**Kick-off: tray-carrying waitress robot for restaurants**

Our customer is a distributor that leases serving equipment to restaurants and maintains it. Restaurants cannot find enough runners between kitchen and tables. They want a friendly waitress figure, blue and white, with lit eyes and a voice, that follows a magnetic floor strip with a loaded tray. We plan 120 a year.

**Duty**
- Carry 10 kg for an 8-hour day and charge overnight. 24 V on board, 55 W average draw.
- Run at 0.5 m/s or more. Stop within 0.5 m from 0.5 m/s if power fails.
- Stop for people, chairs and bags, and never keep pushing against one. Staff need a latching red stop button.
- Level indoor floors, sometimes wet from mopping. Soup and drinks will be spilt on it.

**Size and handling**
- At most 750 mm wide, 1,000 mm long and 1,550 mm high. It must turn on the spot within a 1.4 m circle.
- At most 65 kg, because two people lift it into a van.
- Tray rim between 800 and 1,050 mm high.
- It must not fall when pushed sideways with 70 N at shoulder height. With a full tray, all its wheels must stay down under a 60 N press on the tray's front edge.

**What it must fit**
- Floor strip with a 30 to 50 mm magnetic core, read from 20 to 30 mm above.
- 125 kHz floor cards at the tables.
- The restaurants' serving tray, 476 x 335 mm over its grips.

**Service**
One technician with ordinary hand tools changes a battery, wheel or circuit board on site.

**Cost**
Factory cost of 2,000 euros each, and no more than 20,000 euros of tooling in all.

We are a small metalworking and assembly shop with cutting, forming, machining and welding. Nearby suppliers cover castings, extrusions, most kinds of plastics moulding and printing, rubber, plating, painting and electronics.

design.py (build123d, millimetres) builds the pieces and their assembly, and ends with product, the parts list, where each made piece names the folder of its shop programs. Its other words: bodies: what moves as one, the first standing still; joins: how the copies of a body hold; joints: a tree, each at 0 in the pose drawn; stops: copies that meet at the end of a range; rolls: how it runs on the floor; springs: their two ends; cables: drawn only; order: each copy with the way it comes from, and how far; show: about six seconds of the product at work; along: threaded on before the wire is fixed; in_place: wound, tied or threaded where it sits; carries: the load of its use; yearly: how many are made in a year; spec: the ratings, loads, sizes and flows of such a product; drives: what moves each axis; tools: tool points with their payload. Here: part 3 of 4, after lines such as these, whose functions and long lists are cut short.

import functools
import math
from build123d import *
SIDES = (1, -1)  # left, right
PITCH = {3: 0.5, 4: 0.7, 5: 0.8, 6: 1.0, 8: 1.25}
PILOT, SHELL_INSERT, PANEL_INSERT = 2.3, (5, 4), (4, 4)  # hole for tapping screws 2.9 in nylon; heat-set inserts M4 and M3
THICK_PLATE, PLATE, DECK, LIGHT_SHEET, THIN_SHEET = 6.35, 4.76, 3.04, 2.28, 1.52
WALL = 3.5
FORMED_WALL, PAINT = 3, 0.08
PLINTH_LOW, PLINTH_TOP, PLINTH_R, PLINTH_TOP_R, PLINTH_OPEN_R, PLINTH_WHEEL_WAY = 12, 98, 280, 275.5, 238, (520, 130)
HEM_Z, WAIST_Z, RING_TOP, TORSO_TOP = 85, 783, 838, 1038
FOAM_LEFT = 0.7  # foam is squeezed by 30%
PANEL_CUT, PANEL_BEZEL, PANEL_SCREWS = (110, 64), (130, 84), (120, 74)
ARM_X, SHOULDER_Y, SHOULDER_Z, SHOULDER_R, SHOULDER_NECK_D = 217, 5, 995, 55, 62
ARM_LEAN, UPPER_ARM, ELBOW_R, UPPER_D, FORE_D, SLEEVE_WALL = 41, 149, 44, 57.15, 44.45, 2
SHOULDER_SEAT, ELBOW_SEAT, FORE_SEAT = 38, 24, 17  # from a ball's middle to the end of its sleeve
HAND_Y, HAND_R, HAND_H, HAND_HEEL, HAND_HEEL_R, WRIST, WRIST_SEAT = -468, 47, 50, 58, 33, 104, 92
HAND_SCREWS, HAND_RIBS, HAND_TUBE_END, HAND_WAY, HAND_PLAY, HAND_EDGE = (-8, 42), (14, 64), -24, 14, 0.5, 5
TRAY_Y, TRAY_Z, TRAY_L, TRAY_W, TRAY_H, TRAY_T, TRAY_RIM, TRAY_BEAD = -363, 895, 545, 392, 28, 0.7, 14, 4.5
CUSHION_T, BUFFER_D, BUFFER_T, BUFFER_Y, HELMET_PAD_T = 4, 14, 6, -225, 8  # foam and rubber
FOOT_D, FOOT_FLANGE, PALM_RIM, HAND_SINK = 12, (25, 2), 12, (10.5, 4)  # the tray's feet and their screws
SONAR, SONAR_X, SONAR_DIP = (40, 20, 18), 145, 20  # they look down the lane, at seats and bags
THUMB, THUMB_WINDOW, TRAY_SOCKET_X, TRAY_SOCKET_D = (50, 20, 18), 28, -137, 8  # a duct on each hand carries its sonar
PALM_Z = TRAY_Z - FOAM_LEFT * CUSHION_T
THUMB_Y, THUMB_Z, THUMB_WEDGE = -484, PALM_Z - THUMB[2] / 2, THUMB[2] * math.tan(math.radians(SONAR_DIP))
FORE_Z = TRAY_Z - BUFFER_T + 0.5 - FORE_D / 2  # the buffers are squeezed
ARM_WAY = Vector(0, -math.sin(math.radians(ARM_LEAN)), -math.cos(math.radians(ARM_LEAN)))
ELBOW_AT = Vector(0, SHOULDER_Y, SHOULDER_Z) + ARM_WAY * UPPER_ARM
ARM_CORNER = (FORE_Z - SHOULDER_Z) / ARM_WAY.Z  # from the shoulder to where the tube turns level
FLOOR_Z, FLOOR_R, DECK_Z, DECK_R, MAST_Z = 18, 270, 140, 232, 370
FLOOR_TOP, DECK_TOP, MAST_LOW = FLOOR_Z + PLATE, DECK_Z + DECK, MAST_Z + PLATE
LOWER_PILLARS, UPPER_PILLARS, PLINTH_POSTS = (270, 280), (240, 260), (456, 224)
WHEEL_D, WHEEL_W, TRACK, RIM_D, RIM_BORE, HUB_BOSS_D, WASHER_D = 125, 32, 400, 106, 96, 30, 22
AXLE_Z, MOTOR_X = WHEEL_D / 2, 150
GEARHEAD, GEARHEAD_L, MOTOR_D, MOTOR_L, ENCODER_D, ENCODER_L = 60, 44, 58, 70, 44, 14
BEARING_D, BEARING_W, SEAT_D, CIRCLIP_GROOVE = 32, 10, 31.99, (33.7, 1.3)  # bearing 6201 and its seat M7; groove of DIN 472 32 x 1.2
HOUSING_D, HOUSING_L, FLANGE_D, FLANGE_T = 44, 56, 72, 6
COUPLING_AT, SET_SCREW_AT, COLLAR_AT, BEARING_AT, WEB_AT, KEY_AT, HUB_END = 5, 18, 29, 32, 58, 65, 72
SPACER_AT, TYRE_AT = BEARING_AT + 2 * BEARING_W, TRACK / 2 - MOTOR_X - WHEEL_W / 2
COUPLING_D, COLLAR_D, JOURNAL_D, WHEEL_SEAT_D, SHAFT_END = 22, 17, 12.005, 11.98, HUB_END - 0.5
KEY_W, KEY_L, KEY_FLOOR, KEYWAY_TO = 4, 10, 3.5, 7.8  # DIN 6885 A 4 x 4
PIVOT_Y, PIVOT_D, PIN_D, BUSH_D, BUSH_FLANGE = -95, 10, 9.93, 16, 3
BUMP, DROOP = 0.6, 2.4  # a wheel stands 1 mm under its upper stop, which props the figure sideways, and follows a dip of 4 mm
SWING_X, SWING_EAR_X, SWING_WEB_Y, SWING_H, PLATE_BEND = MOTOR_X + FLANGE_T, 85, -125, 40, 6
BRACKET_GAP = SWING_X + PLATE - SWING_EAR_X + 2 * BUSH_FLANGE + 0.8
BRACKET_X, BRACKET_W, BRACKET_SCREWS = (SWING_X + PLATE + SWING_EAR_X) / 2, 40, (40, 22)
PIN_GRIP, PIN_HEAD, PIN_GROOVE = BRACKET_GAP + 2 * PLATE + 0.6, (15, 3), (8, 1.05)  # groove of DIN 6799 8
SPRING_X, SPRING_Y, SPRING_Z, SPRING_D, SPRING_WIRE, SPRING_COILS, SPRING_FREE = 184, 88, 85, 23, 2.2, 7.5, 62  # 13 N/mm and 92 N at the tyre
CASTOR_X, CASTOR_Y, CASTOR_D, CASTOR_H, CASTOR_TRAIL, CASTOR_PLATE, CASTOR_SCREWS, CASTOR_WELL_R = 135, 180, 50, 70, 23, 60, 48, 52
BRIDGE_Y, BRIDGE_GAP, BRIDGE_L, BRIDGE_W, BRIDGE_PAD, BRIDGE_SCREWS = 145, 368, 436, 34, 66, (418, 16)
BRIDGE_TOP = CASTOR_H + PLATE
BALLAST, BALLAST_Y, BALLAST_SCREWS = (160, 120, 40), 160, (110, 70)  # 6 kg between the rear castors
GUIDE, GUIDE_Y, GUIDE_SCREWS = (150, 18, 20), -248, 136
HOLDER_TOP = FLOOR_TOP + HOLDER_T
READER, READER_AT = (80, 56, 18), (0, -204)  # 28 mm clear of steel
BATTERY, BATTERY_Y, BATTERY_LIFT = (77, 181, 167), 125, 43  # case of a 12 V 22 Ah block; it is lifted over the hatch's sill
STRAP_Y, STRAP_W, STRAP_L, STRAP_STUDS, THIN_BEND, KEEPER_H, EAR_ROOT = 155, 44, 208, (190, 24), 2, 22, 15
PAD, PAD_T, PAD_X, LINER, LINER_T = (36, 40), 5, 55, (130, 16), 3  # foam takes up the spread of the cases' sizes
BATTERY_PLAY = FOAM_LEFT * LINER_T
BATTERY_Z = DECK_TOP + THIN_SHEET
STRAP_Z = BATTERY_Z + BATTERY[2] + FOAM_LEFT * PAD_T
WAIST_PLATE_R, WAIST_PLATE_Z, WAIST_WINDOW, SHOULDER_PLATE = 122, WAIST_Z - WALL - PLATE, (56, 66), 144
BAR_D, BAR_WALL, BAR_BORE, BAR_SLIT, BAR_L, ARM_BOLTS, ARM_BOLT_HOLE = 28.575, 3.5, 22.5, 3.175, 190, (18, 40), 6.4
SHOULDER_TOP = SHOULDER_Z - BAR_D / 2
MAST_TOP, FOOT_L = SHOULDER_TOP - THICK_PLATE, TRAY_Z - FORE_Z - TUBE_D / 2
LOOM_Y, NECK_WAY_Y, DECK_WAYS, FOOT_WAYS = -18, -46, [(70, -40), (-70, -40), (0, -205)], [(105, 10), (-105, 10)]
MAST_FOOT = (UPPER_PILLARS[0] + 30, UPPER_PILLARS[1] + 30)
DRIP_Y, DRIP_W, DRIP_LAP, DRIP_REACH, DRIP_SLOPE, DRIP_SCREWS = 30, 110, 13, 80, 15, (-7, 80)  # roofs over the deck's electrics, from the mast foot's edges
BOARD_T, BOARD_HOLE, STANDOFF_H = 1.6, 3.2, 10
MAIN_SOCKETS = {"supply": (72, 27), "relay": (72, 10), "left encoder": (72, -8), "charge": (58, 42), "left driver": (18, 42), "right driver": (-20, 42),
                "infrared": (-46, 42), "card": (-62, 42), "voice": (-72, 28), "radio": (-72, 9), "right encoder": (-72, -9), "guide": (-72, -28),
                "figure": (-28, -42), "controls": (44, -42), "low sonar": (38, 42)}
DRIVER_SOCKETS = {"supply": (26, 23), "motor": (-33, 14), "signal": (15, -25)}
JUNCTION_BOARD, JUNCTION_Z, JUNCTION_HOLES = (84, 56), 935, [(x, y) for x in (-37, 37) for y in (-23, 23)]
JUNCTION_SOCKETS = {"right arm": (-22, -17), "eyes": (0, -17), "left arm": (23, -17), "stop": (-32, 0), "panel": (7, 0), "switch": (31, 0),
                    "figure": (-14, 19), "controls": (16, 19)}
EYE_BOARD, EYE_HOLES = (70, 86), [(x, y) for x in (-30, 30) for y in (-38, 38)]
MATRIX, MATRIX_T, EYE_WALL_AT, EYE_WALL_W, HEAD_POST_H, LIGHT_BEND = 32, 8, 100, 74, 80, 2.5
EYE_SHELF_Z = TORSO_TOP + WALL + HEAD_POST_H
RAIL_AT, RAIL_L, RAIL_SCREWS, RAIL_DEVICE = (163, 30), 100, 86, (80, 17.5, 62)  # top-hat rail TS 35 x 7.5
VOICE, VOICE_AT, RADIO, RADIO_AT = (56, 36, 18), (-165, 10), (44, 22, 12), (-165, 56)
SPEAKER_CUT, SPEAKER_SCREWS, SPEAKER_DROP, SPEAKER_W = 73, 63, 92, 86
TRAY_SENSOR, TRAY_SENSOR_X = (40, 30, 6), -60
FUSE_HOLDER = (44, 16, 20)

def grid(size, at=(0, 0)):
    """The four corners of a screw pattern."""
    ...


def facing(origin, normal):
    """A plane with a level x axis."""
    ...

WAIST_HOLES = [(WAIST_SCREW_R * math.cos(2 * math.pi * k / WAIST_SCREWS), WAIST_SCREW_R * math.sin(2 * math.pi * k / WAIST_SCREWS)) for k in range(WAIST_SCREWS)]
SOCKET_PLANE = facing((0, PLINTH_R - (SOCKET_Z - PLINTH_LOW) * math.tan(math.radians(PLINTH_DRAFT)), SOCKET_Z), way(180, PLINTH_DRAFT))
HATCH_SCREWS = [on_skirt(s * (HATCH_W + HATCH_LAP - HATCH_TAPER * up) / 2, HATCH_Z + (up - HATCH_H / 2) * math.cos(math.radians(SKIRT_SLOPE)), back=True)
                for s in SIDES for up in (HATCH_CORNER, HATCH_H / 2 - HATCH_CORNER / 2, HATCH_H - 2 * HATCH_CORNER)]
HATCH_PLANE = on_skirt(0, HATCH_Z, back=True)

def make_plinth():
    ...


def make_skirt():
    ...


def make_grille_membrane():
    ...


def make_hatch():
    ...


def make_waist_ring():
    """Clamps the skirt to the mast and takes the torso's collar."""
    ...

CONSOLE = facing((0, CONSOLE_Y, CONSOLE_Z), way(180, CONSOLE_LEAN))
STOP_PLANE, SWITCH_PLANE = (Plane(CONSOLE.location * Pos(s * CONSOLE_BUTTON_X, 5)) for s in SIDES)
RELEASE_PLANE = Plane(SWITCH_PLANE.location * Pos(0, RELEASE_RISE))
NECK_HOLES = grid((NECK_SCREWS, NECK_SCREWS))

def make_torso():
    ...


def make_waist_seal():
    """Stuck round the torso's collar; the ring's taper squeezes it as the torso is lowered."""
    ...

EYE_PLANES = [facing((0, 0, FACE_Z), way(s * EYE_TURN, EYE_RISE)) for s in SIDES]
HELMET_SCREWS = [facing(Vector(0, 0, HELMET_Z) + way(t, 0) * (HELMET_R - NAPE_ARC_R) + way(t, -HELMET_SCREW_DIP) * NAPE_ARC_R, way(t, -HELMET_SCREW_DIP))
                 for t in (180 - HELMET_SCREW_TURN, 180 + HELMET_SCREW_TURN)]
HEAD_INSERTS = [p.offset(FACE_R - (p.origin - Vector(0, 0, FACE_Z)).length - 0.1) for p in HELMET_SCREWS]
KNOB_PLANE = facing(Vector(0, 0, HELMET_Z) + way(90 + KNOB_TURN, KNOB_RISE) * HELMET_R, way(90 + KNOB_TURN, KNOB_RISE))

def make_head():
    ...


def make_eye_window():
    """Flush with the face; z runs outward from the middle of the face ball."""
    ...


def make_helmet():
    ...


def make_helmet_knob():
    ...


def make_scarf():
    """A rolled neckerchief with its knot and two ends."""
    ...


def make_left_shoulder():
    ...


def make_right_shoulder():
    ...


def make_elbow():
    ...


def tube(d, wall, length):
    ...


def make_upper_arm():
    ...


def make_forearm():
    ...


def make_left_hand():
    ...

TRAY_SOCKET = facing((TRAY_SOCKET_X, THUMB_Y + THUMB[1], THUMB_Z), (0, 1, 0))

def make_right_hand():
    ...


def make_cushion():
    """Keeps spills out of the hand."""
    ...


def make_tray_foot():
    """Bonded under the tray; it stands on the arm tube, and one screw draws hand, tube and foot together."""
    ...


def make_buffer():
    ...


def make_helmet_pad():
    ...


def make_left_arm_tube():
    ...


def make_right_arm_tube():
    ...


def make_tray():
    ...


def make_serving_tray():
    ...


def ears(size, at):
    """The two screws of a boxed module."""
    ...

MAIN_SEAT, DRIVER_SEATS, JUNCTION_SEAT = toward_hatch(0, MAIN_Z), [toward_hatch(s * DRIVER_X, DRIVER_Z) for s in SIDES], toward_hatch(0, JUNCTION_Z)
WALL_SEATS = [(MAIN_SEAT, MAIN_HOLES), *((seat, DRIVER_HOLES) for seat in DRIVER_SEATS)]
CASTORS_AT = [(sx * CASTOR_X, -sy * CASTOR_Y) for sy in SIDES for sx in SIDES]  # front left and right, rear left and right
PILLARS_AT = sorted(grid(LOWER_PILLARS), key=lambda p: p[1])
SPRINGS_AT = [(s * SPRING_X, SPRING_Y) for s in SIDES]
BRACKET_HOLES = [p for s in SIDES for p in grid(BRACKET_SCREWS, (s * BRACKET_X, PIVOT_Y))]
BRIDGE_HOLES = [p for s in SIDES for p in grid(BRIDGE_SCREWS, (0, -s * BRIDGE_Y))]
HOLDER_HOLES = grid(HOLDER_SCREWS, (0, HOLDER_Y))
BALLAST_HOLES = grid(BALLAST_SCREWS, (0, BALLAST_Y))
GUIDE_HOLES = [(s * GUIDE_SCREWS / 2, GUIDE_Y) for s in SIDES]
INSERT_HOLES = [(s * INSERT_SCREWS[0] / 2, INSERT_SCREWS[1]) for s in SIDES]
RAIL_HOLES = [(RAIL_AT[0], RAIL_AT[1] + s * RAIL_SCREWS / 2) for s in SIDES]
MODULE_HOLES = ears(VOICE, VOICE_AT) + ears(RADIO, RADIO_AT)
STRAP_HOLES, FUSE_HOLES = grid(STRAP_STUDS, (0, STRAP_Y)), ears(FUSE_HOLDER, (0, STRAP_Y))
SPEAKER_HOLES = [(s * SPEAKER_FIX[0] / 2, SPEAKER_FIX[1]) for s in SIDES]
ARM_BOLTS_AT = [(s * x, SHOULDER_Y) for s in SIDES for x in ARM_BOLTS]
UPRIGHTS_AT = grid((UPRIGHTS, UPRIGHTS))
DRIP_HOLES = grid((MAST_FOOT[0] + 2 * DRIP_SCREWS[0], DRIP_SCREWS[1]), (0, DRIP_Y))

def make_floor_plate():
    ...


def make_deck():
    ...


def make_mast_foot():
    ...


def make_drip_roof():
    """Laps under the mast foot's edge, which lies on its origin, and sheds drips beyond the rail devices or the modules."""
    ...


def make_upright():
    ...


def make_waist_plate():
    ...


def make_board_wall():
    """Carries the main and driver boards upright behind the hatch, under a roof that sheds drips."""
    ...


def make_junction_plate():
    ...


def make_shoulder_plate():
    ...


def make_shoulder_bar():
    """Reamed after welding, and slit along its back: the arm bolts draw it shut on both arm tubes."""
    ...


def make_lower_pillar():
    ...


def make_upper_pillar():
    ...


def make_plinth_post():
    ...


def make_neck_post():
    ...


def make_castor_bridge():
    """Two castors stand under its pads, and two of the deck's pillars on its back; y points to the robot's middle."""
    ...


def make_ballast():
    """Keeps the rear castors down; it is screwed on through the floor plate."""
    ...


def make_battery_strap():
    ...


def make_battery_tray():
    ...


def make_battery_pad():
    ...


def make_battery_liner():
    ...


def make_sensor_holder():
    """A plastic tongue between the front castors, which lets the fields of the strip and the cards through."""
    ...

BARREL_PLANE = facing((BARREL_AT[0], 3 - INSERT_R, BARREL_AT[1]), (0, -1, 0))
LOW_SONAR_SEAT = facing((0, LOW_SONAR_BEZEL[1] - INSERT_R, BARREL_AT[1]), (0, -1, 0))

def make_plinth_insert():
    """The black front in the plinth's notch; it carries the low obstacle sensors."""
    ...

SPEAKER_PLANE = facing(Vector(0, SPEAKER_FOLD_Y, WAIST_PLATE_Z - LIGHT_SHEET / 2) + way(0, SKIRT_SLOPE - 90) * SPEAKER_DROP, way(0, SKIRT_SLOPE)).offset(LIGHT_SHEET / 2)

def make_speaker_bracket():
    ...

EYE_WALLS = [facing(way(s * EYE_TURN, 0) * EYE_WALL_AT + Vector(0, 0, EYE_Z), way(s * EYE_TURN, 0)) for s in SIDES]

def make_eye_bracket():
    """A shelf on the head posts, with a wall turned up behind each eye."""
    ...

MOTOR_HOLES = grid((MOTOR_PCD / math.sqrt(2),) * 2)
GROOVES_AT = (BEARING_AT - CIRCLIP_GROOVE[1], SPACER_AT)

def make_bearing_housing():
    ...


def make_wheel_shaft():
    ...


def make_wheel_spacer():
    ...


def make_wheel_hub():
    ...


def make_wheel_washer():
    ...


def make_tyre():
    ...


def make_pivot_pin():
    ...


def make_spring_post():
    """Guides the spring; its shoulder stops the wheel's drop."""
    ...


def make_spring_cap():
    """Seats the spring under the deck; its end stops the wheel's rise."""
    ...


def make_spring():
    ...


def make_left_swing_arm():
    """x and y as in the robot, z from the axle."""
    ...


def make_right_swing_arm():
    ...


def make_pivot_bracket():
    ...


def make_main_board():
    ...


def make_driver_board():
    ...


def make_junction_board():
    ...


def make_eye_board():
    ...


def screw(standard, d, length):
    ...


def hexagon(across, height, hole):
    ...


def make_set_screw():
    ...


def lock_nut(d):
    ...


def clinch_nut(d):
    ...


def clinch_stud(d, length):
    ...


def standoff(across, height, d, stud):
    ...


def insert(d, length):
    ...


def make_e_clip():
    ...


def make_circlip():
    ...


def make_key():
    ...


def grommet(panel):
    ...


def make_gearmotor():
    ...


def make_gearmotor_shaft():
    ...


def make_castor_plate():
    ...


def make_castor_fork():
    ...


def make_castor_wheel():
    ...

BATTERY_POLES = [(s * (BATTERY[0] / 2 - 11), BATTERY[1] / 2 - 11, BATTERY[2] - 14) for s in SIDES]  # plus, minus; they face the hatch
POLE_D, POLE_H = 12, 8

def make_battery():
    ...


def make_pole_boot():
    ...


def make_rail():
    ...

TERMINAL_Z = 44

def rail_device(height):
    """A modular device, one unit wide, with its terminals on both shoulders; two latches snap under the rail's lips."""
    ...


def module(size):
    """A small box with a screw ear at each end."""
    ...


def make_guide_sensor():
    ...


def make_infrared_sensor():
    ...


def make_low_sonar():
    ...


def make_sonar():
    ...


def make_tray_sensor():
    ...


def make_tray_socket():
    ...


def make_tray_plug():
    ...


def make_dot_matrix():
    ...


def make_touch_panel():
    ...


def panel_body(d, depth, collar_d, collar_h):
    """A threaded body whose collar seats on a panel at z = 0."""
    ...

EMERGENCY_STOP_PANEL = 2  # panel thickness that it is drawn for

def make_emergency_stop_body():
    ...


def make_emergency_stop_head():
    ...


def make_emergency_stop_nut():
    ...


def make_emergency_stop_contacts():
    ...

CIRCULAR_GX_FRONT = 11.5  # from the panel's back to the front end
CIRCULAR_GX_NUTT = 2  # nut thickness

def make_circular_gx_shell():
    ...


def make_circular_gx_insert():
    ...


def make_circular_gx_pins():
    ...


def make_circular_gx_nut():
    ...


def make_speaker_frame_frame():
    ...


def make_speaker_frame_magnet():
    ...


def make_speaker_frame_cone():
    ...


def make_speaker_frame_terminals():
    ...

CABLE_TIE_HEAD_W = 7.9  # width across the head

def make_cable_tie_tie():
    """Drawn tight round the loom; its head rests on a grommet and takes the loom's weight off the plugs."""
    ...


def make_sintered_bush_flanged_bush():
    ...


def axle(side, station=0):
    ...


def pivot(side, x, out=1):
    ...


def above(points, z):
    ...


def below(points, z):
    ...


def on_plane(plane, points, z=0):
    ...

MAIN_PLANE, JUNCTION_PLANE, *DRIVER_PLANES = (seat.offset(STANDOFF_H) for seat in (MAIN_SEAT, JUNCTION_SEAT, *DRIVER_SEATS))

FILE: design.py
STANDOFFS = [place for seat, holes in (*WALL_SEATS, (JUNCTION_SEAT, JUNCTION_HOLES)) for place in on_plane(seat, holes)]
SOCKET_SEAT = SOCKET_PLANE.offset(-FORMED_WALL - 0.15)  # the flange bridges the hollow of the wall
BRACKET_OUT = BRACKET_X + BRACKET_GAP / 2 + PLATE
CASTORS = [Pos(x, y, CASTOR_H) * Rot(0, 0, -90) for x, y in CASTORS_AT]
CASTOR_HOLES = [p for at in CASTORS_AT for p in grid((CASTOR_SCREWS,) * 2, at)]
BATTERIES = [Pos(s * BATTERY[0] / 2, BATTERY_Y, BATTERY_Z) for s in SIDES]
LINERS = [*(facing((0, BATTERY_Y + s * (BATTERY[1] / 2 + BATTERY_PLAY), DECK_TOP + KEEPER_H - 1 - LINER[1] / 2), (0, -s, 0)) for s in SIDES),  # on the tray's ends
          *(Plane((s * (BATTERY[0] + BATTERY_PLAY), STRAP_Y, BATTERY_Z + BATTERY[2] / 2), x_dir=(0, 0, 1), z_dir=(-s, 0, 0)) for s in SIDES)]  # on the strap's legs
RAIL_PLACES = {name: Pos(RAIL_AT[0], RAIL_AT[1] + 18 * k, DECK_TOP) for name, k in (("breaker", 1), ("relay", 0), ("block", -1))}
STRAP_TOP = STRAP_Z + THIN_SHEET
EYE_BOARDS = [wall.offset(STANDOFF_H) for wall in EYE_WALLS]
MATRICES = grid((MATRIX, MATRIX))
HANDS = [Pos(s * ARM_X, HAND_Y, PALM_Z) for s in SIDES]
HAND_HOLES = [(s * ARM_X, HAND_Y + y) for s in SIDES for y in HAND_SCREWS]
SPEAKER_BACK, EYE_BACKS = SPEAKER_PLANE.offset(-LIGHT_SHEET), [wall.offset(-LIGHT_SHEET) for wall in EYE_WALLS]
FLIP = Rot(180, 0, 0)
LOOM_WAYS = [*above(FOOT_WAYS, MAST_Z), Pos(0, LOOM_Y, WAIST_PLATE_Z)]
SHOULDERS = [Vector(s * ARM_X, SHOULDER_Y, SHOULDER_Z) for s in SIDES]

if __name__ == "__main__":
    pillar_screw, post_screw, cover_screw, board_screw = screw("ISO7380", 8, 16), screw("ISO7380", 5, 12), screw("ISO7380", 4, 8), screw("ISO7380", 3, 6)
    board_standoff, board_nut = standoff(5.5, STANDOFF_H, 3, 6), clinch_nut(3)
    assembly = Compound(children=[
        # The figure
        Location() * make_plinth(),  # Plinth-1
        Location() * make_plinth_insert(),  # Plinth insert-1
        Location() * make_skirt(),  # Skirt-1
        Location() * make_grille_membrane(),  # Grille membrane-1
        HATCH_PLANE.location * make_hatch(),  # Hatch-1
        Location() * make_waist_ring(),  # Waist ring-1
        Location() * make_torso(),  # Torso-1
        Location() * make_waist_seal(),  # Waist seal-1
        Location() * make_head(),  # Head-1
        Location() * make_helmet(),  # Helmet-1
        KNOB_PLANE.location * make_helmet_knob(),  # Helmet knob-1
        *[p.location * make_eye_window() for p in EYE_PLANES],  # Eye window
        Location() * make_scarf(),  # Scarf-1
        Pos(SHOULDERS[0]) * make_left_shoulder(),  # Left shoulder-1
        Pos(SHOULDERS[1]) * make_right_shoulder(),  # Right shoulder-1
        *[Plane(p + ARM_WAY * SHOULDER_SEAT, z_dir=ARM_WAY).location * make_upper_arm() for p in SHOULDERS],  # Upper arm
        *[Pos(p + ARM_WAY * UPPER_ARM) * make_elbow() for p in SHOULDERS],  # Elbow
        *[Plane((s * ARM_X, ELBOW_AT.Y - FORE_SEAT, FORE_Z), z_dir=(0, -1, 0)).location * make_forearm() for s in SIDES],  # Forearm
        HANDS[0] * make_left_hand(),  # Left hand-1
        HANDS[1] * make_right_hand(),  # Right hand-1
        *[p * Pos(0, 0, (FOAM_LEFT - 1) * CUSHION_T / 2) * make_cushion() for p in HANDS],  # Cushion
        *[Pos(s * ARM_X, BUFFER_Y, TRAY_Z - BUFFER_T) * make_buffer() for s in SIDES],  # Buffer
        *[p.offset(-WALL - HELMET_PAD_T).location * make_helmet_pad() for p in HELMET_SCREWS],  # Helmet pad
        Pos(0, TRAY_Y, TRAY_Z) * make_tray(),  # Tray-1
        *[p * make_tray_foot() for p in below(HAND_HOLES, TRAY_Z)],  # Tray foot
        Pos(0, TRAY_Y, TRAY_Z + TRAY_T) * make_serving_tray(),  # Serving tray-1
        # Chassis and mast
        Pos(0, 0, FLOOR_Z) * make_floor_plate(),  # Floor plate-1
        Pos(0, 0, DECK_Z) * make_deck(),  # Deck-1
        *[p * make_lower_pillar() for p in above(PILLARS_AT, BRIDGE_TOP)],  # Lower pillar
        *[p * make_upper_pillar() for p in above(grid(UPPER_PILLARS), DECK_TOP)],  # Upper pillar
        *[p * make_plinth_post() for p in above(grid(PLINTH_POSTS), FLOOR_TOP)],  # Plinth post
        *[p * make_neck_post() for p in above(NECK_HOLES, SHOULDER_TOP)],  # Neck post
        Pos(0, 0, MAST_Z) * make_mast_foot(),  # Mast foot-1
        *[Pos(s * MAST_FOOT[0] / 2, DRIP_Y, MAST_Z) * Rot(0, 0, 90 - 90 * s) * make_drip_roof() for s in SIDES],  # Drip roof
        *[p * make_upright() for p in above(UPRIGHTS_AT, MAST_LOW)],  # Upright
        Pos(0, 0, WAIST_PLATE_Z) * make_waist_plate(),  # Waist plate-1
        Location() * make_board_wall(),  # Board wall-1
        JUNCTION_SEAT.offset(-LIGHT_SHEET).location * make_junction_plate(),  # Junction plate-1
        Pos(0, 0, MAST_TOP) * make_shoulder_plate(),  # Shoulder plate-1
        Pos(0, SHOULDER_Y, SHOULDER_Z) * make_shoulder_bar(),  # Shoulder bar-1
        Location() * make_left_arm_tube(),  # Left arm tube-1
        Location() * make_right_arm_tube(),  # Right arm tube-1
        *[Rot(0, 0, turn) * Pos(0, -BRIDGE_Y, FLOOR_TOP) * make_castor_bridge() for turn in (0, 180)],  # Castor bridge
        *[p * make_castor_plate() for p in CASTORS],  # Castor plate
        *[p * make_castor_fork() for p in CASTORS],  # Castor fork
        *[p * make_castor_wheel() for p in CASTORS],  # Castor wheel
        Pos(0, BALLAST_Y, FLOOR_TOP) * make_ballast(),  # Ballast-1
        # Drive modules, left then right
        *[Pos(s * BRACKET_X, PIVOT_Y, FLOOR_TOP) * make_pivot_bracket() for s in SIDES],  # Pivot bracket
        Pos(0, 0, AXLE_Z) * make_left_swing_arm(),  # Left swing arm-1
        Pos(0, 0, AXLE_Z) * make_right_swing_arm(),  # Right swing arm-1
        *[pivot(s, x, out) * make_sintered_bush_flanged_bush() for s in SIDES for x, out in ((SWING_X + PLATE, 1), (SWING_EAR_X, -1))],  # Bush
        *[pivot(s, BRACKET_OUT, -1) * make_pivot_pin() for s in SIDES],  # Pivot pin
        *[pivot(s, BRACKET_OUT - PIN_GRIP, -1) * make_e_clip() for s in SIDES],  # E-clip
        *[p * make_spring_post() for p in above(SPRINGS_AT, FLOOR_TOP)],  # Spring post
        *[p * make_spring() for p in above(SPRINGS_AT, SPRING_Z)],  # Spring
        *[p * make_spring_cap() for p in below(SPRINGS_AT, DECK_Z)],  # Spring cap
        *[axle(s) * make_gearmotor() for s in SIDES],  # Gearmotor
        *[axle(s) * make_gearmotor_shaft() for s in SIDES],  # Gearmotor shaft
        *[axle(s) * make_bearing_housing() for s in SIDES],  # Bearing housing
        *[axle(s, BEARING_AT + k * BEARING_W) * tube(BEARING_D, 6.7, BEARING_W) for s in SIDES for k in (0, 1)],  # Bearing outer ring
        *[axle(s, BEARING_AT + k * BEARING_W) * tube(18.4, 3.2, BEARING_W) for s in SIDES for k in (0, 1)],  # Bearing inner ring
        *[axle(s, z + 0.05) * make_circlip() for s in SIDES for z in GROOVES_AT],  # Circlip
        *[axle(s) * make_wheel_shaft() for s in SIDES],  # Wheel shaft
        *[axle(s, SET_SCREW_AT) * Pos(COUPLING_D / 2, 0, 0) * Rot(0, 90, 0) * make_set_screw() for s in SIDES],  # Set screw
        *[axle(s) * make_wheel_spacer() for s in SIDES],  # Wheel spacer
        *[axle(s, KEY_AT) * Pos(KEY_FLOOR, 0, 0) * Rot(0, 90, 0) * make_key() for s in SIDES],  # Key
        *[axle(s) * make_wheel_hub() for s in SIDES],  # Wheel hub
        *[axle(s, TYRE_AT) * make_tyre() for s in SIDES],  # Tyre
        *[axle(s, HUB_END) * make_wheel_washer() for s in SIDES],  # Wheel washer
        *[axle(s, HUB_END + DECK) * screw("ISO4762", 5, 12) for s in SIDES],  # Wheel screw
        *[axle(s, FLANGE_T + PLATE) * Pos(x, y) * screw("ISO4762", 5, 20) for s in SIDES for x, y in MOTOR_HOLES],  # Motor screw
        # Supply, boards and sensors
        Pos(0, BATTERY_Y, DECK_TOP) * make_battery_tray(),  # Battery tray-1
        *[p * make_battery() for p in BATTERIES],  # Battery
        *[p * Pos(at) * make_pole_boot() for p in BATTERIES for at in BATTERY_POLES],  # Pole boot
        *[Pos(s * PAD_X, STRAP_Y, STRAP_Z - PAD_T) * make_battery_pad() for s in SIDES],  # Battery pad
        *[p.location * make_battery_liner() for p in LINERS],  # Battery liner
        Pos(0, STRAP_Y, BATTERY_Z) * make_battery_strap(),  # Battery strap-1
        Pos(*RAIL_AT, DECK_TOP) * make_rail(),  # Rail-1
        Pos(0, STRAP_Y, STRAP_TOP) * module(FUSE_HOLDER),  # Fuse holder-1
        RAIL_PLACES["breaker"] * rail_device(RAIL_DEVICE[2]),  # Breaker-1
        RAIL_PLACES["relay"] * rail_device(RAIL_DEVICE[2]),  # Relay-1
        RAIL_PLACES["block"] * rail_device(44),  # Minus block-1
        MAIN_PLANE.location * make_main_board(),  # Main board-1
        *[p.location * make_driver_board() for p in DRIVER_PLANES],  # Driver board
        JUNCTION_PLANE.location * make_junction_board(),  # Junction board-1
        *[p.location * make_eye_board() for p in EYE_BOARDS],  # Eye board
        *[p * make_dot_matrix() for plane in EYE_BOARDS for p in on_plane(plane, MATRICES, BOARD_T)],  # Dot matrix
        Location() * make_eye_bracket(),  # Eye bracket-1
        Pos(0, 0, FLOOR_TOP) * make_sensor_holder(),  # Sensor holder-1
        Pos(0, GUIDE_Y, HOLDER_TOP) * make_guide_sensor(),  # Guide sensor-1
        BARREL_PLANE.location * make_infrared_sensor(),  # Infrared sensor-1
        LOW_SONAR_SEAT.location * make_low_sonar(),  # Low sonar-1
        Pos(*READER_AT, HOLDER_TOP) * module(READER),  # Card reader-1

        Pos(*VOICE_AT, DECK_TOP) * module(VOICE),  # Voice module-1
        Pos(*RADIO_AT, DECK_TOP) * module(RADIO),  # Radio-1
        *[Pos(s * SONAR_X, THUMB_Y - THUMB_WEDGE / 2, THUMB_Z) * Rot(SONAR_DIP, 0, 0) * make_sonar() for s in SIDES],  # Sonar
        Pos(TRAY_SENSOR_X, TRAY_Y, TRAY_Z) * make_tray_sensor(),  # Tray sensor-1
        TRAY_SOCKET.location * make_tray_socket(),  # Tray socket-1
        TRAY_SOCKET.location * make_tray_plug(),  # Tray plug-1
        Location() * make_speaker_bracket(),  # Speaker bracket-1
        SPEAKER_PLANE.location * make_speaker_frame_frame(),  # Speaker-1
        SPEAKER_PLANE.location * make_speaker_frame_magnet(),  # Speaker magnet-1
        SPEAKER_PLANE.location * make_speaker_frame_cone(),  # Speaker cone-1
        SPEAKER_PLANE.location * make_speaker_frame_terminals(),  # Speaker terminals-1
        CONSOLE.location * make_touch_panel(),  # Touch panel-1
        STOP_PLANE.location * make_emergency_stop_body(),  # Stop button-1
        STOP_PLANE.location * make_emergency_stop_head(),  # Stop button head-1
        STOP_PLANE.offset(EMERGENCY_STOP_PANEL - WALL).location * make_emergency_stop_nut(),  # Stop button nut-1
        STOP_PLANE.location * make_emergency_stop_contacts(),  # Stop button contacts-1
        SWITCH_PLANE.location * panel_body(19, 32, 22, 2),  # Main switch-1
        SWITCH_PLANE.offset(-WALL - 3).location * hexagon(22, 3, 19),  # Main switch nut-1
        RELEASE_PLANE.location * panel_body(19, 32, 22, 2),  # Release button-1
        RELEASE_PLANE.offset(-WALL - 3).location * hexagon(22, 3, 19),  # Release button nut-1
        SOCKET_SEAT.location * make_circular_gx_shell(),  # Charging socket-1
        SOCKET_SEAT.location * make_circular_gx_insert(),  # Charging socket insert-1
        SOCKET_SEAT.location * make_circular_gx_pins(),  # Charging socket pins-1
        SOCKET_PLANE.offset(-CIRCULAR_GX_NUTT).location * make_circular_gx_nut(),  # Charging socket nut-1
        *[p * grommet(DECK) for p in above(DECK_WAYS, DECK_Z)],  # Deck grommet
        *[p * grommet(PLATE) for p in LOOM_WAYS],  # Mast grommet
        Pos(0, NECK_WAY_Y, MAST_TOP) * grommet(THICK_PLATE),  # Neck grommet-1
        *[p * Pos(0, 0, PLATE + 2 + CABLE_TIE_HEAD_W / 2) * Rot(90, 0, 0) * make_cable_tie_tie() for p in LOOM_WAYS],  # Loom tie
        # Fasteners
        *[p * pillar_screw for p in below(PILLARS_AT, CASTOR_H) + above(PILLARS_AT, DECK_TOP) + below(grid(UPPER_PILLARS), DECK_Z) + above(grid(UPPER_PILLARS), MAST_LOW)],  # Pillar screw
        *[p * post_screw for p in below(grid(PLINTH_POSTS) + SPRINGS_AT, FLOOR_Z) + above(SPRINGS_AT, DECK_TOP) + above(grid(PLINTH_POSTS), PLINTH_TOP)],  # Post screw
        *[p * post_screw for p in below(NECK_HOLES, MAST_TOP)],  # Neck screw
        *[p * post_screw for p in below(BALLAST_HOLES, FLOOR_Z)],  # Ballast screw
        *[p * screw("ISO7380", 4, 12) for p in above(WAIST_HOLES, WAIST_Z + FORMED_WALL)],  # Waist screw
        *[p * screw("ISO7380", 5, 10) for p in above(BRIDGE_HOLES, FLOOR_TOP + PLATE)],  # Foot screw
        *[p * screw("ISO7380", 4, 10) for p in above(HOLDER_HOLES, HOLDER_TOP)],  # Holder screw
        *[p * screw("ISO7380", 4, 10) for p in above(BRACKET_HOLES, FLOOR_TOP + PLATE)],  # Pivot screw
        *[p * clinch_stud(5, 15) for p in above(STRAP_HOLES, DECK_Z)],  # Strap stud
        *[p * lock_nut(5) for p in above(STRAP_HOLES, BATTERY_Z + THIN_SHEET)],  # Strap nut
        *[p * screw("ISO7380", 6, 12) for p in below(CASTOR_HOLES, CASTOR_H - 2)],  # Castor screw
        *[p * clinch_nut(6) for p in above(CASTOR_HOLES, BRIDGE_TOP)],  # Castor nut
        *[p * screw("ISO4762", 6, 35) for p in above(ARM_BOLTS_AT, SHOULDER_Z + BAR_D / 2)],  # Arm bolt
        *[p * screw("ISO7380", 5, 40) for p in below(HAND_HOLES, PALM_Z - HAND_H + HAND_SINK[1])],  # Hand screw
        *[p * standoff(8, HEAD_POST_H, 5, 16) for p in above(NECK_HOLES, TORSO_TOP + WALL)],  # Head post
        *[p * screw("ISO7380", 5, 10) for p in above(NECK_HOLES, EYE_SHELF_Z + LIGHT_SHEET)],  # Shelf screw
        *[p * board_standoff for p in STANDOFFS],  # Standoff
        *[p * Pos(0, 0, STANDOFF_H + BOARD_T) * board_screw for p in STANDOFFS],  # Board screw
        *[p * board_standoff for wall in EYE_WALLS for p in on_plane(wall, EYE_HOLES)],  # Eye standoff
        *[p * board_screw for plane in EYE_BOARDS for p in on_plane(plane, EYE_HOLES, BOARD_T)],  # Eye screw
        *[p * board_screw for p in above(MODULE_HOLES, DECK_TOP + 2) + above(RAIL_HOLES, DECK_TOP + 1)],  # Module screw
        *[p * board_screw for p in below(DRIP_HOLES, MAST_Z - THIN_SHEET)],  # Roof screw
        *[p * screw("ISO7380", 3, 8) for p in above(ears(READER, READER_AT), HOLDER_TOP + 2)],  # Reader screw
        *[p * board_screw for p in on_plane(SPEAKER_PLANE, grid((SPEAKER_SCREWS,) * 2), 0.8)],  # Speaker screw
        *[p * screw("ISO7380", 3, 25) for p in above(GUIDE_HOLES, HOLDER_TOP + GUIDE[2])],  # Guide screw
        *[p * clinch_stud(3, 10) for p in above(FUSE_HOLES, STRAP_Z)],  # Fuse stud
        *[p * lock_nut(3) for p in above(FUSE_HOLES, STRAP_TOP + 2)],  # Fuse nut
        *[p * FLIP * board_nut for p in on_plane(SPEAKER_BACK, grid((SPEAKER_SCREWS,) * 2))],  # Speaker nut
        *[p * FLIP * board_nut for back in EYE_BACKS for p in on_plane(back, EYE_HOLES)],  # Eye nut
        *[p * cover_screw for p in below(SPEAKER_HOLES, WAIST_PLATE_Z - LIGHT_SHEET)],  # Bracket screw
        *[p * screw("TAPPING", 2.9, 13) for p in below(INSERT_HOLES, FLOOR_TOP)],  # Insert screw
        *[p * insert(3, PANEL_INSERT[1]) for p in on_plane(CONSOLE, grid(PANEL_SCREWS))],  # Panel insert
        *[p * screw("ISO7380", 3, 8) for p in on_plane(CONSOLE, grid(PANEL_SCREWS), 4)],  # Panel screw
        *[p.location * insert(4, SHELL_INSERT[1]) for p in [p.offset(-0.1) for p in HATCH_SCREWS] + HEAD_INSERTS],  # Shell insert
        *[p.offset(FORMED_WALL + PAINT).location * cover_screw for p in HATCH_SCREWS],  # Hatch screw
        *[p.location * screw("ISO7380", 4, 16) for p in HELMET_SCREWS],  # Helmet screw
    ])


# ---------------------------------------------------------------- cables
def cable(d, colour, corners, first="frame"):
    """A cable along straight runs with rounded corners; its first end lies on that body."""
    p, points = [Vector(c) for c in corners], []
    for k, here in enumerate(p):
        before, after = (here - p[k - 1] if k else p[1] - here), (p[k + 1] - here if k < len(p) - 1 else here - p[k - 1])
        if k in (0, len(p) - 1):
            points.append((here, after))
            continue
        reach = min(max(5 * d * math.tan(math.radians(before.get_angle(after)) / 2), 3 * d), before.length * (0.9 if k == 1 else 0.49), after.length * (0.9 if k == len(p) - 2 else 0.49))
        points += [(here - before.normalized() * reach, before), (here + after.normalized() * reach, after)]
    return {"d": d, "finish": f"{colour} rubber",
            "through": [[first if k < 2 else "frame", [round(v, 2) for v in at], [round(v, 3) for v in to.normalized()]] for k, (at, to) in enumerate(points)]}


def rising(at, z):
    """A terminal, and the point over it at which its cable turns."""
    return [at, (at[0], at[1], z)]


def plug(plane, at, lead, pin=0):
    """A socket on a board, and the point behind it at which its cable turns."""
    return [plane.from_local_coords((at[0] + pin, at[1], z)) for z in (BOARD_T, BOARD_T + lead)]


def terminal(name, dx, dy, z):
    return rising(tuple((RAIL_PLACES[name] * Pos(dx, dy, TERMINAL_Z)).position), z)


def pole(k, sign, z):
    return rising(tuple((BATTERIES[k] * Pos(BATTERY_POLES[sign]) * Pos(0, 0, POLE_H)).position), z)


def lane(at, angle, low, top, radius=7.3):
    """One place in a loom, upward through a grommet."""
    x, y = at[0] + radius * math.cos(math.radians(angle)), at[1] + radius * math.sin(math.radians(angle))
    return [(x, y, low), (x, y, top)]


def up_to(k, angle, socket):
    """Through the mast's foot on the left or right, round the board wall's edge and into a socket."""
    turn = socket[1]
    low, top = lane(FOOT_WAYS[k], angle, MAST_Z - 45, max(turn.Z, MAST_Z + 40))
    return [low, top, (top[0], turn.Y, turn.Z), *socket[::-1]]


def to_main(k, angle, name, lead=26):
    return up_to(k, angle, plug(MAIN_PLANE, MAIN_SOCKETS[name], lead))


def to_driver(k, angle, name, lead, pin=0):
    return up_to(k, angle, plug(DRIVER_PLANES[k], DRIVER_SOCKETS[name], lead, pin))


def from_junction(name, low, lead=20):
    """Down from a socket behind the touch panel: the loop lets its plug be drawn out to the opening."""
    socket, turn = plug(JUNCTION_PLANE, JUNCTION_SOCKETS[name], lead)
    return [socket, turn, (turn.X, turn.Y, low)]


def trunk(name, s):
    """From the main board up the mast and through the waist to the junction board."""
    socket, turn = plug(MAIN_PLANE, MAIN_SOCKETS[name], 32)
    down = from_junction(name, 862, 28)
    return [socket, turn, (s * 112, turn.Y, turn.Z), (s * 112, 0, turn.Z + 30), *lane((0, LOOM_Y), 90 - 90 * s, 680, 862, 6), *down[::-1]]


def behind(plane, x, y, depth, lead=24):
    return [plane.from_local_coords((x, y, -depth - lead)), plane.from_local_coords((x, y, -depth))]


def down_the_arm(s):
    """From the junction board along the arm tube, and through hand and thumb to the sonar."""
    ahead, inward, hand_z = Vector(0, ARM_WAY.Z, -ARM_WAY.Y) * 15.5, Vector(-s * 15.5, 0, 0), FORE_Z + 13
    shoulder, out_y = Vector(s * ARM_X, SHOULDER_Y, SHOULDER_Z), THUMB_Y + THUMB[1] - 6
    entry, elbow, start = shoulder + ahead, shoulder + ARM_WAY * ARM_CORNER + inward, from_junction("left arm" if s > 0 else "right arm", 884)
    return [*start, (start[0].X, 5, 884), (s * 100, -22, 930), (s * 120, entry.Y, entry.Z), entry - Vector(s * 26, 0, 0), entry + ARM_WAY * 26,
            shoulder + ARM_WAY * 75 + (ahead + inward) * 0.75, shoulder + ARM_WAY * 120 + inward, elbow, elbow + Vector(0, -60, 0),
            (s * (ARM_X - 11), HAND_Y + WRIST + 40, hand_z), (s * (ARM_X - 11), out_y, hand_z), (s * (SONAR_X + 8), out_y, hand_z), (s * (SONAR_X + 8), THUMB_Y - THUMB_WEDGE / 2, hand_z)]


def through_deck(k, dx, dy, z):
    return [(DECK_WAYS[k][0] + dx, DECK_WAYS[k][1] + dy, DECK_Z - 24), (DECK_WAYS[k][0] + dx, DECK_WAYS[k][1] + dy, z)]


def drive_cables(k):
    s, side = SIDES[k], ("left", "right")[k]
    tail = MOTOR_X - GEARHEAD_L - MOTOR_L
    return [cable(5, "black", [(s * (tail + 22), -MOTOR_D / 2, AXLE_Z), (s * (tail + 22), -62, AXLE_Z), *through_deck(k, 0, -6, 200),
                               *to_driver(k, 270, "motor", 38)], f"{side} suspension"),
            cable(4, "grey", [(s * (tail - 7), -ENCODER_D / 2, AXLE_Z), (s * (tail - 7), -56, AXLE_Z), *through_deck(k, -s * 7, 0, 200),
                              *to_main(k, 270 - 40 * s, f"{side} encoder")], f"{side} suspension"),
            cable(4, "grey", plug(MAIN_PLANE, MAIN_SOCKETS[f"{side} driver"], 34) + plug(DRIVER_PLANES[k], DRIVER_SOCKETS["signal"], 34)[::-1])]


# ---------------------------------------------------------------- the product
def copies(name, first, last=None):
    return [f"{name}-{k}" for k in range(first, (last or first) + 1)]


def put(names, way_in=(0, 0, 1), travel=40):
    return {"put": [names] if isinstance(names, str) else names, "from": [round(v, 4) for v in way_in], "travel": travel}


def fasten(name, planes, first=1):
    return [put(f"{name}-{first + k}", plane.z_dir) for k, plane in enumerate(planes)]


def from_inside(name, plane):
    """Up through the torso's open end, then onto the back of a button."""
    return {"put": [name], "path": [[round(v, 2) for v in -45 * plane.z_dir], [round(-plane.origin.X, 2), -40, 0], [0, 0, -200]]}


def by_the_hatch(name):
    """In over the sill, then down onto its seat."""
    return {"put": [name], "path": [[0, 0, BATTERY_LIFT], [0, 330, 0]]}


UNDER, BACK = (0, 0, -1), (0, 1, 0)


def drive_steps(n):
    s, side = SIDES[n - 1], ("Left", "Right")[n - 1]
    out, inward, a, b = (s, 0, 0), (-s, 0, 0), 2 * n - 1, 2 * n
    rings = lambda k: [f"Bearing outer ring-{k}", f"Bearing inner ring-{k}"]
    return [{"group": f"{side} spindle", "steps": [put(f"Wheel shaft-{n}"), put(rings(a), out, 50), put(rings(b), out)]},
            {"group": f"{side} wheel", "steps": [put(f"Wheel hub-{n}"), put(f"Tyre-{n}", out)]},
            {"group": f"{side} arm", "steps": [put(f"{side} swing arm-1"), put(f"Bush-{a}", out, 15), put(f"Bush-{b}", inward, 15)]},
            {"group": f"{side} drive", "steps": [
                put(f"Bearing housing-{n}"), put(f"Circlip-{a}", out), put(f"@{side} spindle", out, 70), put(f"Circlip-{b}", out),
                put([f"Gearmotor-{n}", f"Gearmotor shaft-{n}"], inward), put(f"Set screw-{n}", UNDER), put(f"@{side} arm", out, 170), put(copies("Motor screw", 4 * n - 3, 4 * n), out),
                put(f"Wheel spacer-{n}", out), put(f"Key-{n}", UNDER, 15), put(f"@{side} wheel", out, 50), put(f"Wheel washer-{n}", out), put(f"Wheel screw-{n}", out)]},
            put(f"@{side} drive", travel=150), put(f"Pivot pin-{n}", out, 110), put(f"E-clip-{n}")]


def castor_steps(n):
    pair, eight = (2 * n - 1, 2 * n), (8 * n - 7, 8 * n)
    return [{"group": f"bridge {n}", "steps": [put(f"Castor bridge-{n}"), put(copies("Castor nut", *eight)), put(copies("Lower pillar", *pair)), put(copies("Pillar screw", *pair), UNDER),
                                               *(put([f"Castor {part}-{k}" for part in ("plate", "fork", "wheel")], UNDER, 60) for k in pair),
                                               put(copies("Castor screw", *eight), UNDER)]},
            put(f"@bridge {n}", travel=60), put(copies("Foot screw", 4 * n - 3, 4 * n))]


def arm_steps(n):
    s, side = SIDES[n - 1], ("Left", "Right")[n - 1]
    steel = f"{side} arm tube-1"
    return [{"group": f"{side} limb", "steps": [put(steel), *({"put": [shell], "along": steel} for shell in (f"{side} shoulder-1", f"Upper arm-{n}", f"Elbow-{n}")),
                                                put(f"Forearm-{n}", (0, -1, 0), 400), put(f"{side} hand-1", (0, -1, 0), 140), put(f"Cushion-{n}"),
                                                *[put("Tray socket-1", BACK, 15)] * (side == "Right"), put(f"Sonar-{n}", (0, -1, 0))]},
            put(f"@{side} limb", (s, 0, 0), 200), put(copies("Arm bolt", 2 * n - 1, 2 * n), travel=70)]


def eye_steps(n):
    out, four = EYE_WALLS[n - 1].z_dir, (4 * n - 3, 4 * n)
    return [{"group": f"eye {n}", "steps": [put(f"Eye board-{n}"), *(put(matrix, out) for matrix in copies("Dot matrix", *four))]},
            put(copies("Eye nut", *four), -out, 15), put(copies("Eye standoff", *four), out), put(f"@eye {n}", out), put(copies("Eye screw", *four), out)]


def made(material, finish, **more):
    return {"material": material, "finish": finish, **more}


def bought(name, material, finish, grams, **more):
    return {"bought": name, "material": material, "finish": finish, "grams": grams, **more}


def thread(d, start, end, male=False, at=(0, 0), pitch=None):
    return {"male": male, "d": d, "pitch": pitch or PITCH[d], "from": [*at, start], "to": [*at, end]}


BLUE, WHITE, FRAME, ZINC, STEEL = "#101c9c paint", "white paint", "dark grey paint", "zinc steel", "mild steel S235"
MADE = {
    "Plinth": made("ABS", WHITE), "Plinth insert": made("PA12", "black paint"), "Skirt": made("PA6", BLUE), "Hatch": made("ABS", BLUE),
    "Waist ring": made("ABS", WHITE), "Torso": made("PA6", BLUE), "Head": made("PA6", WHITE, inside="black paint"), "Helmet": made("PA6", BLUE),
    "Helmet knob": made("PA12", "#0a1048 paint"), "Eye window": made("acrylic", "dark red clear"),
    "Left shoulder": made("PA12", BLUE), "Right shoulder": made("PA12", BLUE), "Upper arm": made("ABS", WHITE), "Elbow": made("PA12", BLUE),
    "Forearm": made("ABS", WHITE), "Left hand": made("PA12", BLUE), "Right hand": made("PA12", BLUE),
    **{name: made("foam", "black rubber") for name in ("Cushion", "Battery pad", "Battery liner")},
    **{name: made("rubber EPDM", "black rubber") for name in ("Buffer", "Helmet pad")}, "Tyre": made("rubber NR", "black rubber"),
    **{name: made(STEEL, FRAME) for name in ("Floor plate", "Deck", "Mast foot", "Upright", "Waist plate", "Shoulder plate", "Shoulder bar", "Battery tray", "Battery strap",
                                            "Board wall", "Junction plate", "Ballast")},
    **{name: made(STEEL, ZINC) for name in ("Left arm tube", "Right arm tube", "Castor bridge", "Pivot bracket", "Left swing arm", "Right swing arm", "Wheel washer")},
    **{name: made("free-cutting steel 11SMnPb30", ZINC) for name in ("Lower pillar", "Upper pillar", "Plinth post", "Neck post", "Spring post", "Wheel spacer", "Tray foot")},
    "Pivot pin": made("steel C45", "blackened steel"), "Wheel shaft": made("steel C45", "blackened steel"), "Spring": made("spring steel", "blackened steel"),
    "Spring cap": made("acetal (POM)", "white plastic"), "Bearing housing": made("aluminium 6061-T6", "aluminium"), "Wheel hub": made("aluminium 6061-T6", "aluminium"),
    "Sensor holder": made("acetal (POM)", "black plastic"), "Speaker bracket": made("aluminium 5052-H32", "aluminium"), "Eye bracket": made("aluminium 5052-H32", "black paint"),
    **{name: made("FR4", "green") for name in ("Main board", "Driver board", "Junction board")}, "Eye board": made("FR4", "black"),
    "Drip roof": made("aluminium 5052-H32", "aluminium"),
}
GEARMOTOR = "brushed gear motor 24 V 25 W, 30:1, 100 rpm, 2 N m, 60 mm square flange, shaft 12 x 25, with Hall encoder"
CASTOR = "swivel castor, top plate 60 x 60, 50 x 20 rubber, 40 kg"
STOP = "emergency stop button 22 mm, 40 mm head, twist release, 1 NC"
SPEAKER = "full-range loudspeaker 78 x 78 x 34, 8 ohm, 10 W"
SWITCH = "latching push switch 19 mm, 24 V 5 A"
RELEASE = "momentary push button 19 mm, 1 NO, 24 V 5 A"
SOCKET = "GX aviation connector, 16 mm panel socket, 3 pins, 125 V, 7 A"
SMALL_STANDOFF = bought("hexagon standoff M3 x 10, male and female", "brass", "brass", 2, threads=[thread(3, STANDOFF_H, 3.1), thread(3, 0, -6, True)])
BOUGHT = {
    "Scarf": bought("neckerchief 500 x 500", "fabric", "#c8404c fabric", 25),
    "Tray": bought("catering tray with rolled edge, 545 x 392 x 28", "stainless steel 304", "chrome", 1350),
    "Serving tray": bought("fast-food tray with end grips, 476 x 335", "PP", "#4a2620 plastic", 330, prop=True),
    "Gearmotor": bought(GEARMOTOR, "steel and aluminium", "black paint", 1300, threads=[thread(5, 0, -12, at=p) for p in MOTOR_HOLES]),
    "Gearmotor shaft": bought(GEARMOTOR, "steel C45", "steel", 32),
    "Castor plate": bought(CASTOR, ZINC, ZINC, 86), "Castor fork": bought(CASTOR, ZINC, ZINC, 93), "Castor wheel": bought(CASTOR, "rubber", "grey", 33),
    "Bush": bought("flanged sintered bush 10 x 16 x 8, flange 22 x 3", "sintered bronze", "bronze", 10),
    "Bearing outer ring": {"bought": "BEARING 6201"}, "Bearing inner ring": {"bought": "BEARING 6201"},
    "Circlip": bought("bore circlip DIN 472 32 x 1.2, groove 33.7 x 1.3", "spring steel", "blackened steel", 2, flexible=True),
    "Key": bought("parallel key DIN6885 A 4 x 4 x 10, steel C45", "steel C45", "steel", 1.2),
    "Battery": bought("sealed lead-acid battery 12 V 22 Ah, 181 x 77 x 167", "ABS", "black plastic", 6000),
    "Rail": bought("top-hat rail TS 35 x 7.5, 100 long", ZINC, ZINC, 33),
    "Pole boot": bought("insulating boot for a 12 mm battery terminal", "rubber", "black rubber", 2),
    "Fuse holder": bought("covered blade fuse holder with leads and 10 A fuse, 32 V", "PA6", "black plastic", 30),
    "Grille membrane": bought("self-adhesive waterproof acoustic fabric, 140 x 80", "fabric", "black fabric", 2),
    "Waist seal": bought("self-adhesive closed-cell EPDM foam tape 10 x 4, 800 long", "foam", "white rubber", 5),
    "Breaker": bought("miniature circuit breaker 48 V DC, 8 A, one pole", "PA6", "white plastic", 105),
    "Relay": bought("rail relay, coil 24 V 0.6 W, 2 NO contacts 16 A", "PA6", "blue plastic", 75),
    "Minus block": bought("rail distribution terminal block, 4 ways, 32 A", "PA6", "grey plastic", 40),
    "Dot matrix": bought("LED dot matrix 8 x 8, 32 mm, red, 5 V 0.4 W", "epoxy", "#8c0c10 plastic", 8),
    "Guide sensor": bought("magnetic guide sensor, 16 points, 24 V 1 W, TTL serial", "aluminium", "black paint", 110),
    "Infrared sensor": bought("infrared obstacle sensor 18 mm, 5 V 0.1 W", "ABS", "black plastic", 18),
    "Low sonar": bought("sealed ultrasonic obstacle sensor 18 mm, 0.2 to 2 m, beam 110 x 50 degrees, one signal line, 5 V 0.1 W", "ABS", "black plastic", 14),
    "Card reader": bought("RFID floor card reader 125 kHz, 5 V 0.5 W, serial", "ABS", "black plastic", 70),
    "Voice module": bought("voice player module with amplifier, 5 V 3 W", "ABS", "black plastic", 40),
    "Radio": bought("2.4 GHz serial radio module, 5 V 0.3 W", "ABS", "black plastic", 15),
    "Sonar": bought("ultrasonic obstacle sensor 0.03 to 4 m, 60 degree cone, one signal line, with socket, 5 V 0.1 W", "ABS", "black plastic", 22),
    "Tray sensor": bought("bonded strain sensor pad with amplifier, potted, IP67, 5 V 0.05 W", "ABS", "black plastic", 9),
    "Tray socket": bought("circular connector M8 A, 3 pins, panel socket, IP67", "brass", "nickel", 4, threads=[thread(TRAY_SOCKET_D, 8, 1.5, pitch=1)]),
    "Tray plug": bought("circular connector M8 A, 3 pins, moulded cable plug, IP67", "TPU", "black plastic", 5, threads=[thread(TRAY_SOCKET_D, 2, 8, True, pitch=1)]),
    "Speaker": bought(SPEAKER, ZINC, ZINC, 112), "Speaker magnet": bought(SPEAKER, "hard ferrite", "black ferrite", 62),
    "Speaker cone": bought(SPEAKER, "paper", "black paper", 3, flexible=True), "Speaker terminals": bought(SPEAKER, "tinned brass on fibre board", "tin", 0.52),
    "Touch panel": bought("serial touch display 4.3 inch, 5 V 1.3 W", "ABS", "black plastic", 150),
    "Stop button": bought(STOP, "PA6", "yellow plastic", 14, threads=[thread(22, -13, -0.5, True, pitch=1.5)]), "Stop button head": bought(STOP, "PA6", "red plastic", 14),
    "Stop button nut": bought(STOP, "PA6", "grey plastic", 4, threads=[thread(22, -8, -2, pitch=1.5)]), "Stop button contacts": bought(STOP, "PA6", "grey plastic", 17),
    "Main switch": bought(SWITCH, "stainless steel", "steel", 22, threads=[thread(19, -20, -0.5, True, pitch=1)]),
    "Main switch nut": bought(SWITCH, "brass", "nickel", 3, threads=[thread(19, 0, 3, pitch=1)]),
    "Release button": bought(RELEASE, "stainless steel", "steel", 22, threads=[thread(19, -20, -0.5, True, pitch=1)]),
    "Release button nut": bought(RELEASE, "brass", "nickel", 3, threads=[thread(19, 0, 3, pitch=1)]),
    "Charging socket": bought(SOCKET, "zinc", "nickel", 9.6, threads=[thread(16, 0, CIRCULAR_GX_FRONT, True, pitch=1)]),
    "Charging socket insert": bought(SOCKET, "phenolic", "black plastic", 1.2), "Charging socket pins": bought(SOCKET, "brass", "brass", 1.4),
    "Charging socket nut": bought(SOCKET, "brass", "nickel", 1.4, threads=[thread(16, 2, 4, pitch=1)]),
    **{f"{place} grommet": bought(f"rubber grommet for a 30 mm hole, 30 x 24, {panel} mm panel", "rubber", "black rubber", 4) for place, panel in (("Deck", 3), ("Mast", 5), ("Neck", 6))},
    "Loom tie": bought("cable tie 4.8 x 200, nylon, 220 N", "PA6", "white plastic", 1.45),
    "Head post": bought("hexagon standoff M5 x 80, male and female", ZINC, ZINC, 34, threads=[thread(5, HEAD_POST_H, HEAD_POST_H - 11.5), thread(5, 0, -16, True)]),
    "Standoff": SMALL_STANDOFF, "Eye standoff": SMALL_STANDOFF,
    **{name: {"bought": size} for size, names in {
        "ISO7380 M8x16": ["Pillar screw"], "ISO7380 M5x12": ["Post screw", "Neck screw", "Ballast screw"], "ISO7380 M5x10": ["Shelf screw", "Foot screw"], "ISO7380 M5x40": ["Hand screw"],
        "ISO7380 M4x8": ["Bracket screw", "Hatch screw"], "ISO7380 M4x10": ["Pivot screw", "Holder screw"], "ISO7380 M4x12": ["Waist screw"], "ISO7380 M4x16": ["Helmet screw"],
        "ISO7380 M3x6": ["Board screw", "Eye screw", "Module screw", "Roof screw", "Speaker screw"], "ISO7380 M3x8": ["Panel screw", "Reader screw"], "ISO7380 M3x25": ["Guide screw"],
        "ISO7380 M6x12": ["Castor screw"], "CLINCH M6": ["Castor nut"], "CLINCH M3": ["Speaker nut", "Eye nut"], "STUD M5x15": ["Strap stud"], "ISO7040 M5": ["Strap nut"],
        "STUD M3x10": ["Fuse stud"], "ISO10511 M3": ["Fuse nut"],
        "TAPPING 2.9x13": ["Insert screw"], "INSERT M4x4": ["Shell insert"], "INSERT M3x4": ["Panel insert"], "ISO4762 M6x35": ["Arm bolt"],
        "ISO4762 M5x12": ["Wheel screw"], "ISO4762 M5x20": ["Motor screw"], "ISO4026 M5x6": ["Set screw"], "DIN6799 8": ["E-clip"]}.items() for name in names},
}
BOTH = [(1, "left", 1), (2, "right", -1)]
CORNERS = list(zip((1, 2, 3, 4), ("front left", "front right", "rear left", "rear right"), CASTORS_AT))
RAIL_DEVICES = ["Breaker-1", "Relay-1", "Minus block-1"]

product = {
    "name": "Restaurant waitress robot",
    "yearly": 120,
    "pieces": {**{name: {"folder": name.lower().replace(" ", "_"), **piece} for name, piece in MADE.items()}, **BOUGHT},
    "bodies": {
        "frame": ["Floor plate-1"],
        **{f"{side} suspension": [f"{side.title()} swing arm-1", f"Gearmotor-{n}", f"Bearing housing-{n}", *copies("Motor screw", 4 * n - 3, 4 * n),
                                  *(c for name in ("Bush", "Bearing outer ring", "Circlip") for c in copies(name, 2 * n - 1, 2 * n))] for n, side, _ in BOTH},
        **{f"{side} wheel": [*(f"{name}-{n}" for name in ("Gearmotor shaft", "Wheel shaft", "Set screw", "Wheel spacer", "Key", "Wheel hub", "Tyre", "Wheel washer", "Wheel screw")),
                             *copies("Bearing inner ring", 2 * n - 1, 2 * n)] for n, side, _ in BOTH},
        **{f"{corner} castor {part}": [f"Castor {part}-{n}"] for n, corner, _ in CORNERS for part in ("fork", "wheel")},
    },
    "joins": [
        *([f"Upright-{k}", plate, "weld"] for k in range(1, 5) for plate in ("Mast foot-1", "Waist plate-1", "Shoulder plate-1")),  # MIG fillets
        ["Shoulder bar-1", "Shoulder plate-1", "weld"],
        *([plate, upright, "weld"] for plate in ("Board wall-1", "Junction plate-1") for upright in ("Upright-1", "Upright-3")),  # MIG stitches
        *([f"Bush-{k}", f"{side.title()} swing arm-1", "press"] for n, side, _ in BOTH for k in (2 * n - 1, 2 * n)),
        *([f"Bearing inner ring-{k}", f"Wheel shaft-{n}", "press"] for n, _, _ in BOTH for k in (2 * n - 1, 2 * n)),
        *([f"Bearing outer ring-{k}", f"Bearing housing-{n}", "press"] for n, _, _ in BOTH for k in (2 * n - 1, 2 * n)),
        # Self-clinching nuts and studs go in after coating; the sheet flows into their undercut
        *([f"Castor nut-{k}", f"Castor bridge-{(k + 7) // 8}", "press"] for k in range(1, len(CASTOR_HOLES) + 1)),
        *([f"{nut}-{k}", sheet, "press"] for nut, count, sheet in (
            ("Strap stud", 4, "Deck-1"), ("Fuse stud", 2, "Battery strap-1"), ("Speaker nut", 4, "Speaker bracket-1"), ("Eye nut", 8, "Eye bracket-1")) for k in range(1, count + 1)),
        # Nylon is roughened and primed where it is glued
        *([a, b, "glue"] for n, side, _ in BOTH for a, b in (
            (f"Tyre-{n}", f"Wheel hub-{n}"), (f"Upper arm-{n}", f"{side.title()} shoulder-1"), (f"Upper arm-{n}", f"Elbow-{n}"), (f"Forearm-{n}", f"Elbow-{n}"),
            (f"Forearm-{n}", f"{side.title()} hand-1"), (f"Cushion-{n}", f"{side.title()} hand-1"), (f"Buffer-{n}", "Tray-1"), (f"Helmet pad-{n}", "Helmet-1"),
            (f"Sonar-{n}", f"{side.title()} hand-1"), (f"Eye window-{n}", "Head-1"), (f"Battery pad-{n}", "Battery strap-1"),
            (f"Battery liner-{n}", "Battery tray-1"), (f"Battery liner-{n + 2}", "Battery strap-1"))),
        *([foot, "Tray-1", "glue"] for foot in copies("Tray foot", 1, 4)),  # structural acrylic, cured with the feet screwed to the arms
        # The brass inserts are knurled and melted in
        *([f"Shell insert-{k}", "Skirt-1" if k <= len(HATCH_SCREWS) else "Head-1", "press"] for k in range(1, len(HATCH_SCREWS + HEAD_INSERTS) + 1)),
        *([bush, "Torso-1", "press"] for bush in copies("Panel insert", 1, 4)),
        ["Tray sensor-1", "Tray-1", "glue"], ["Helmet knob-1", "Helmet-1", "glue"], ["Infrared sensor-1", "Plinth insert-1", "glue"], ["Low sonar-1", "Plinth insert-1", "glue"],
        ["Tray socket-1", "Right hand-1", "glue"], ["Grille membrane-1", "Skirt-1", "glue"],
        ["Waist seal-1", "Torso-1", "glue"], ["Waist ring-1", "Skirt-1", "glue"],  # the tape's ends are butted at the back; the ring is bedded in polyurethane sealant
        *([f"Pole boot-{k}", f"Battery-{(k + 1) // 2}", "press"] for k in range(1, 5)),
        *([f"Dot matrix-{k}", f"Eye board-{(k + 3) // 4}", "solder"] for k in range(1, 9)),
        ["Charging socket insert-1", "Charging socket-1", "crimp"],  # as sold
        *([device, "Rail-1", "snap"] for device in RAIL_DEVICES),
        ["Serving tray-1", "Tray-1", "rests"],
        ["Scarf-1", "Torso-1", "rests"],  # it is knotted round the neck
    ],
    "joints": [
        *({"name": f"{side} suspension", "type": "hinge", "on": "frame", "moves": f"{side} suspension",
           "at": [s * BRACKET_X, PIVOT_Y, AXLE_Z], "axis": [1, 0, 0], "range": [-DROOP, BUMP]} for _, side, s in BOTH),
        *({"name": f"{side} wheel", "type": "hinge", "on": f"{side} suspension", "moves": f"{side} wheel", "at": [s * TRACK / 2, 0, AXLE_Z], "axis": [1, 0, 0]} for _, side, s in BOTH),
        *({"name": f"{corner} swivel", "type": "hinge", "on": "frame", "moves": f"{corner} castor fork", "at": [x, y, CASTOR_H], "axis": [0, 0, 1]} for _, corner, (x, y) in CORNERS),
        *({"name": f"{corner} castor", "type": "hinge", "on": f"{corner} castor fork", "moves": f"{corner} castor wheel",
           "at": [x, y + CASTOR_TRAIL, CASTOR_D / 2], "axis": [1, 0, 0]} for _, corner, (x, y) in CORNERS),
    ],
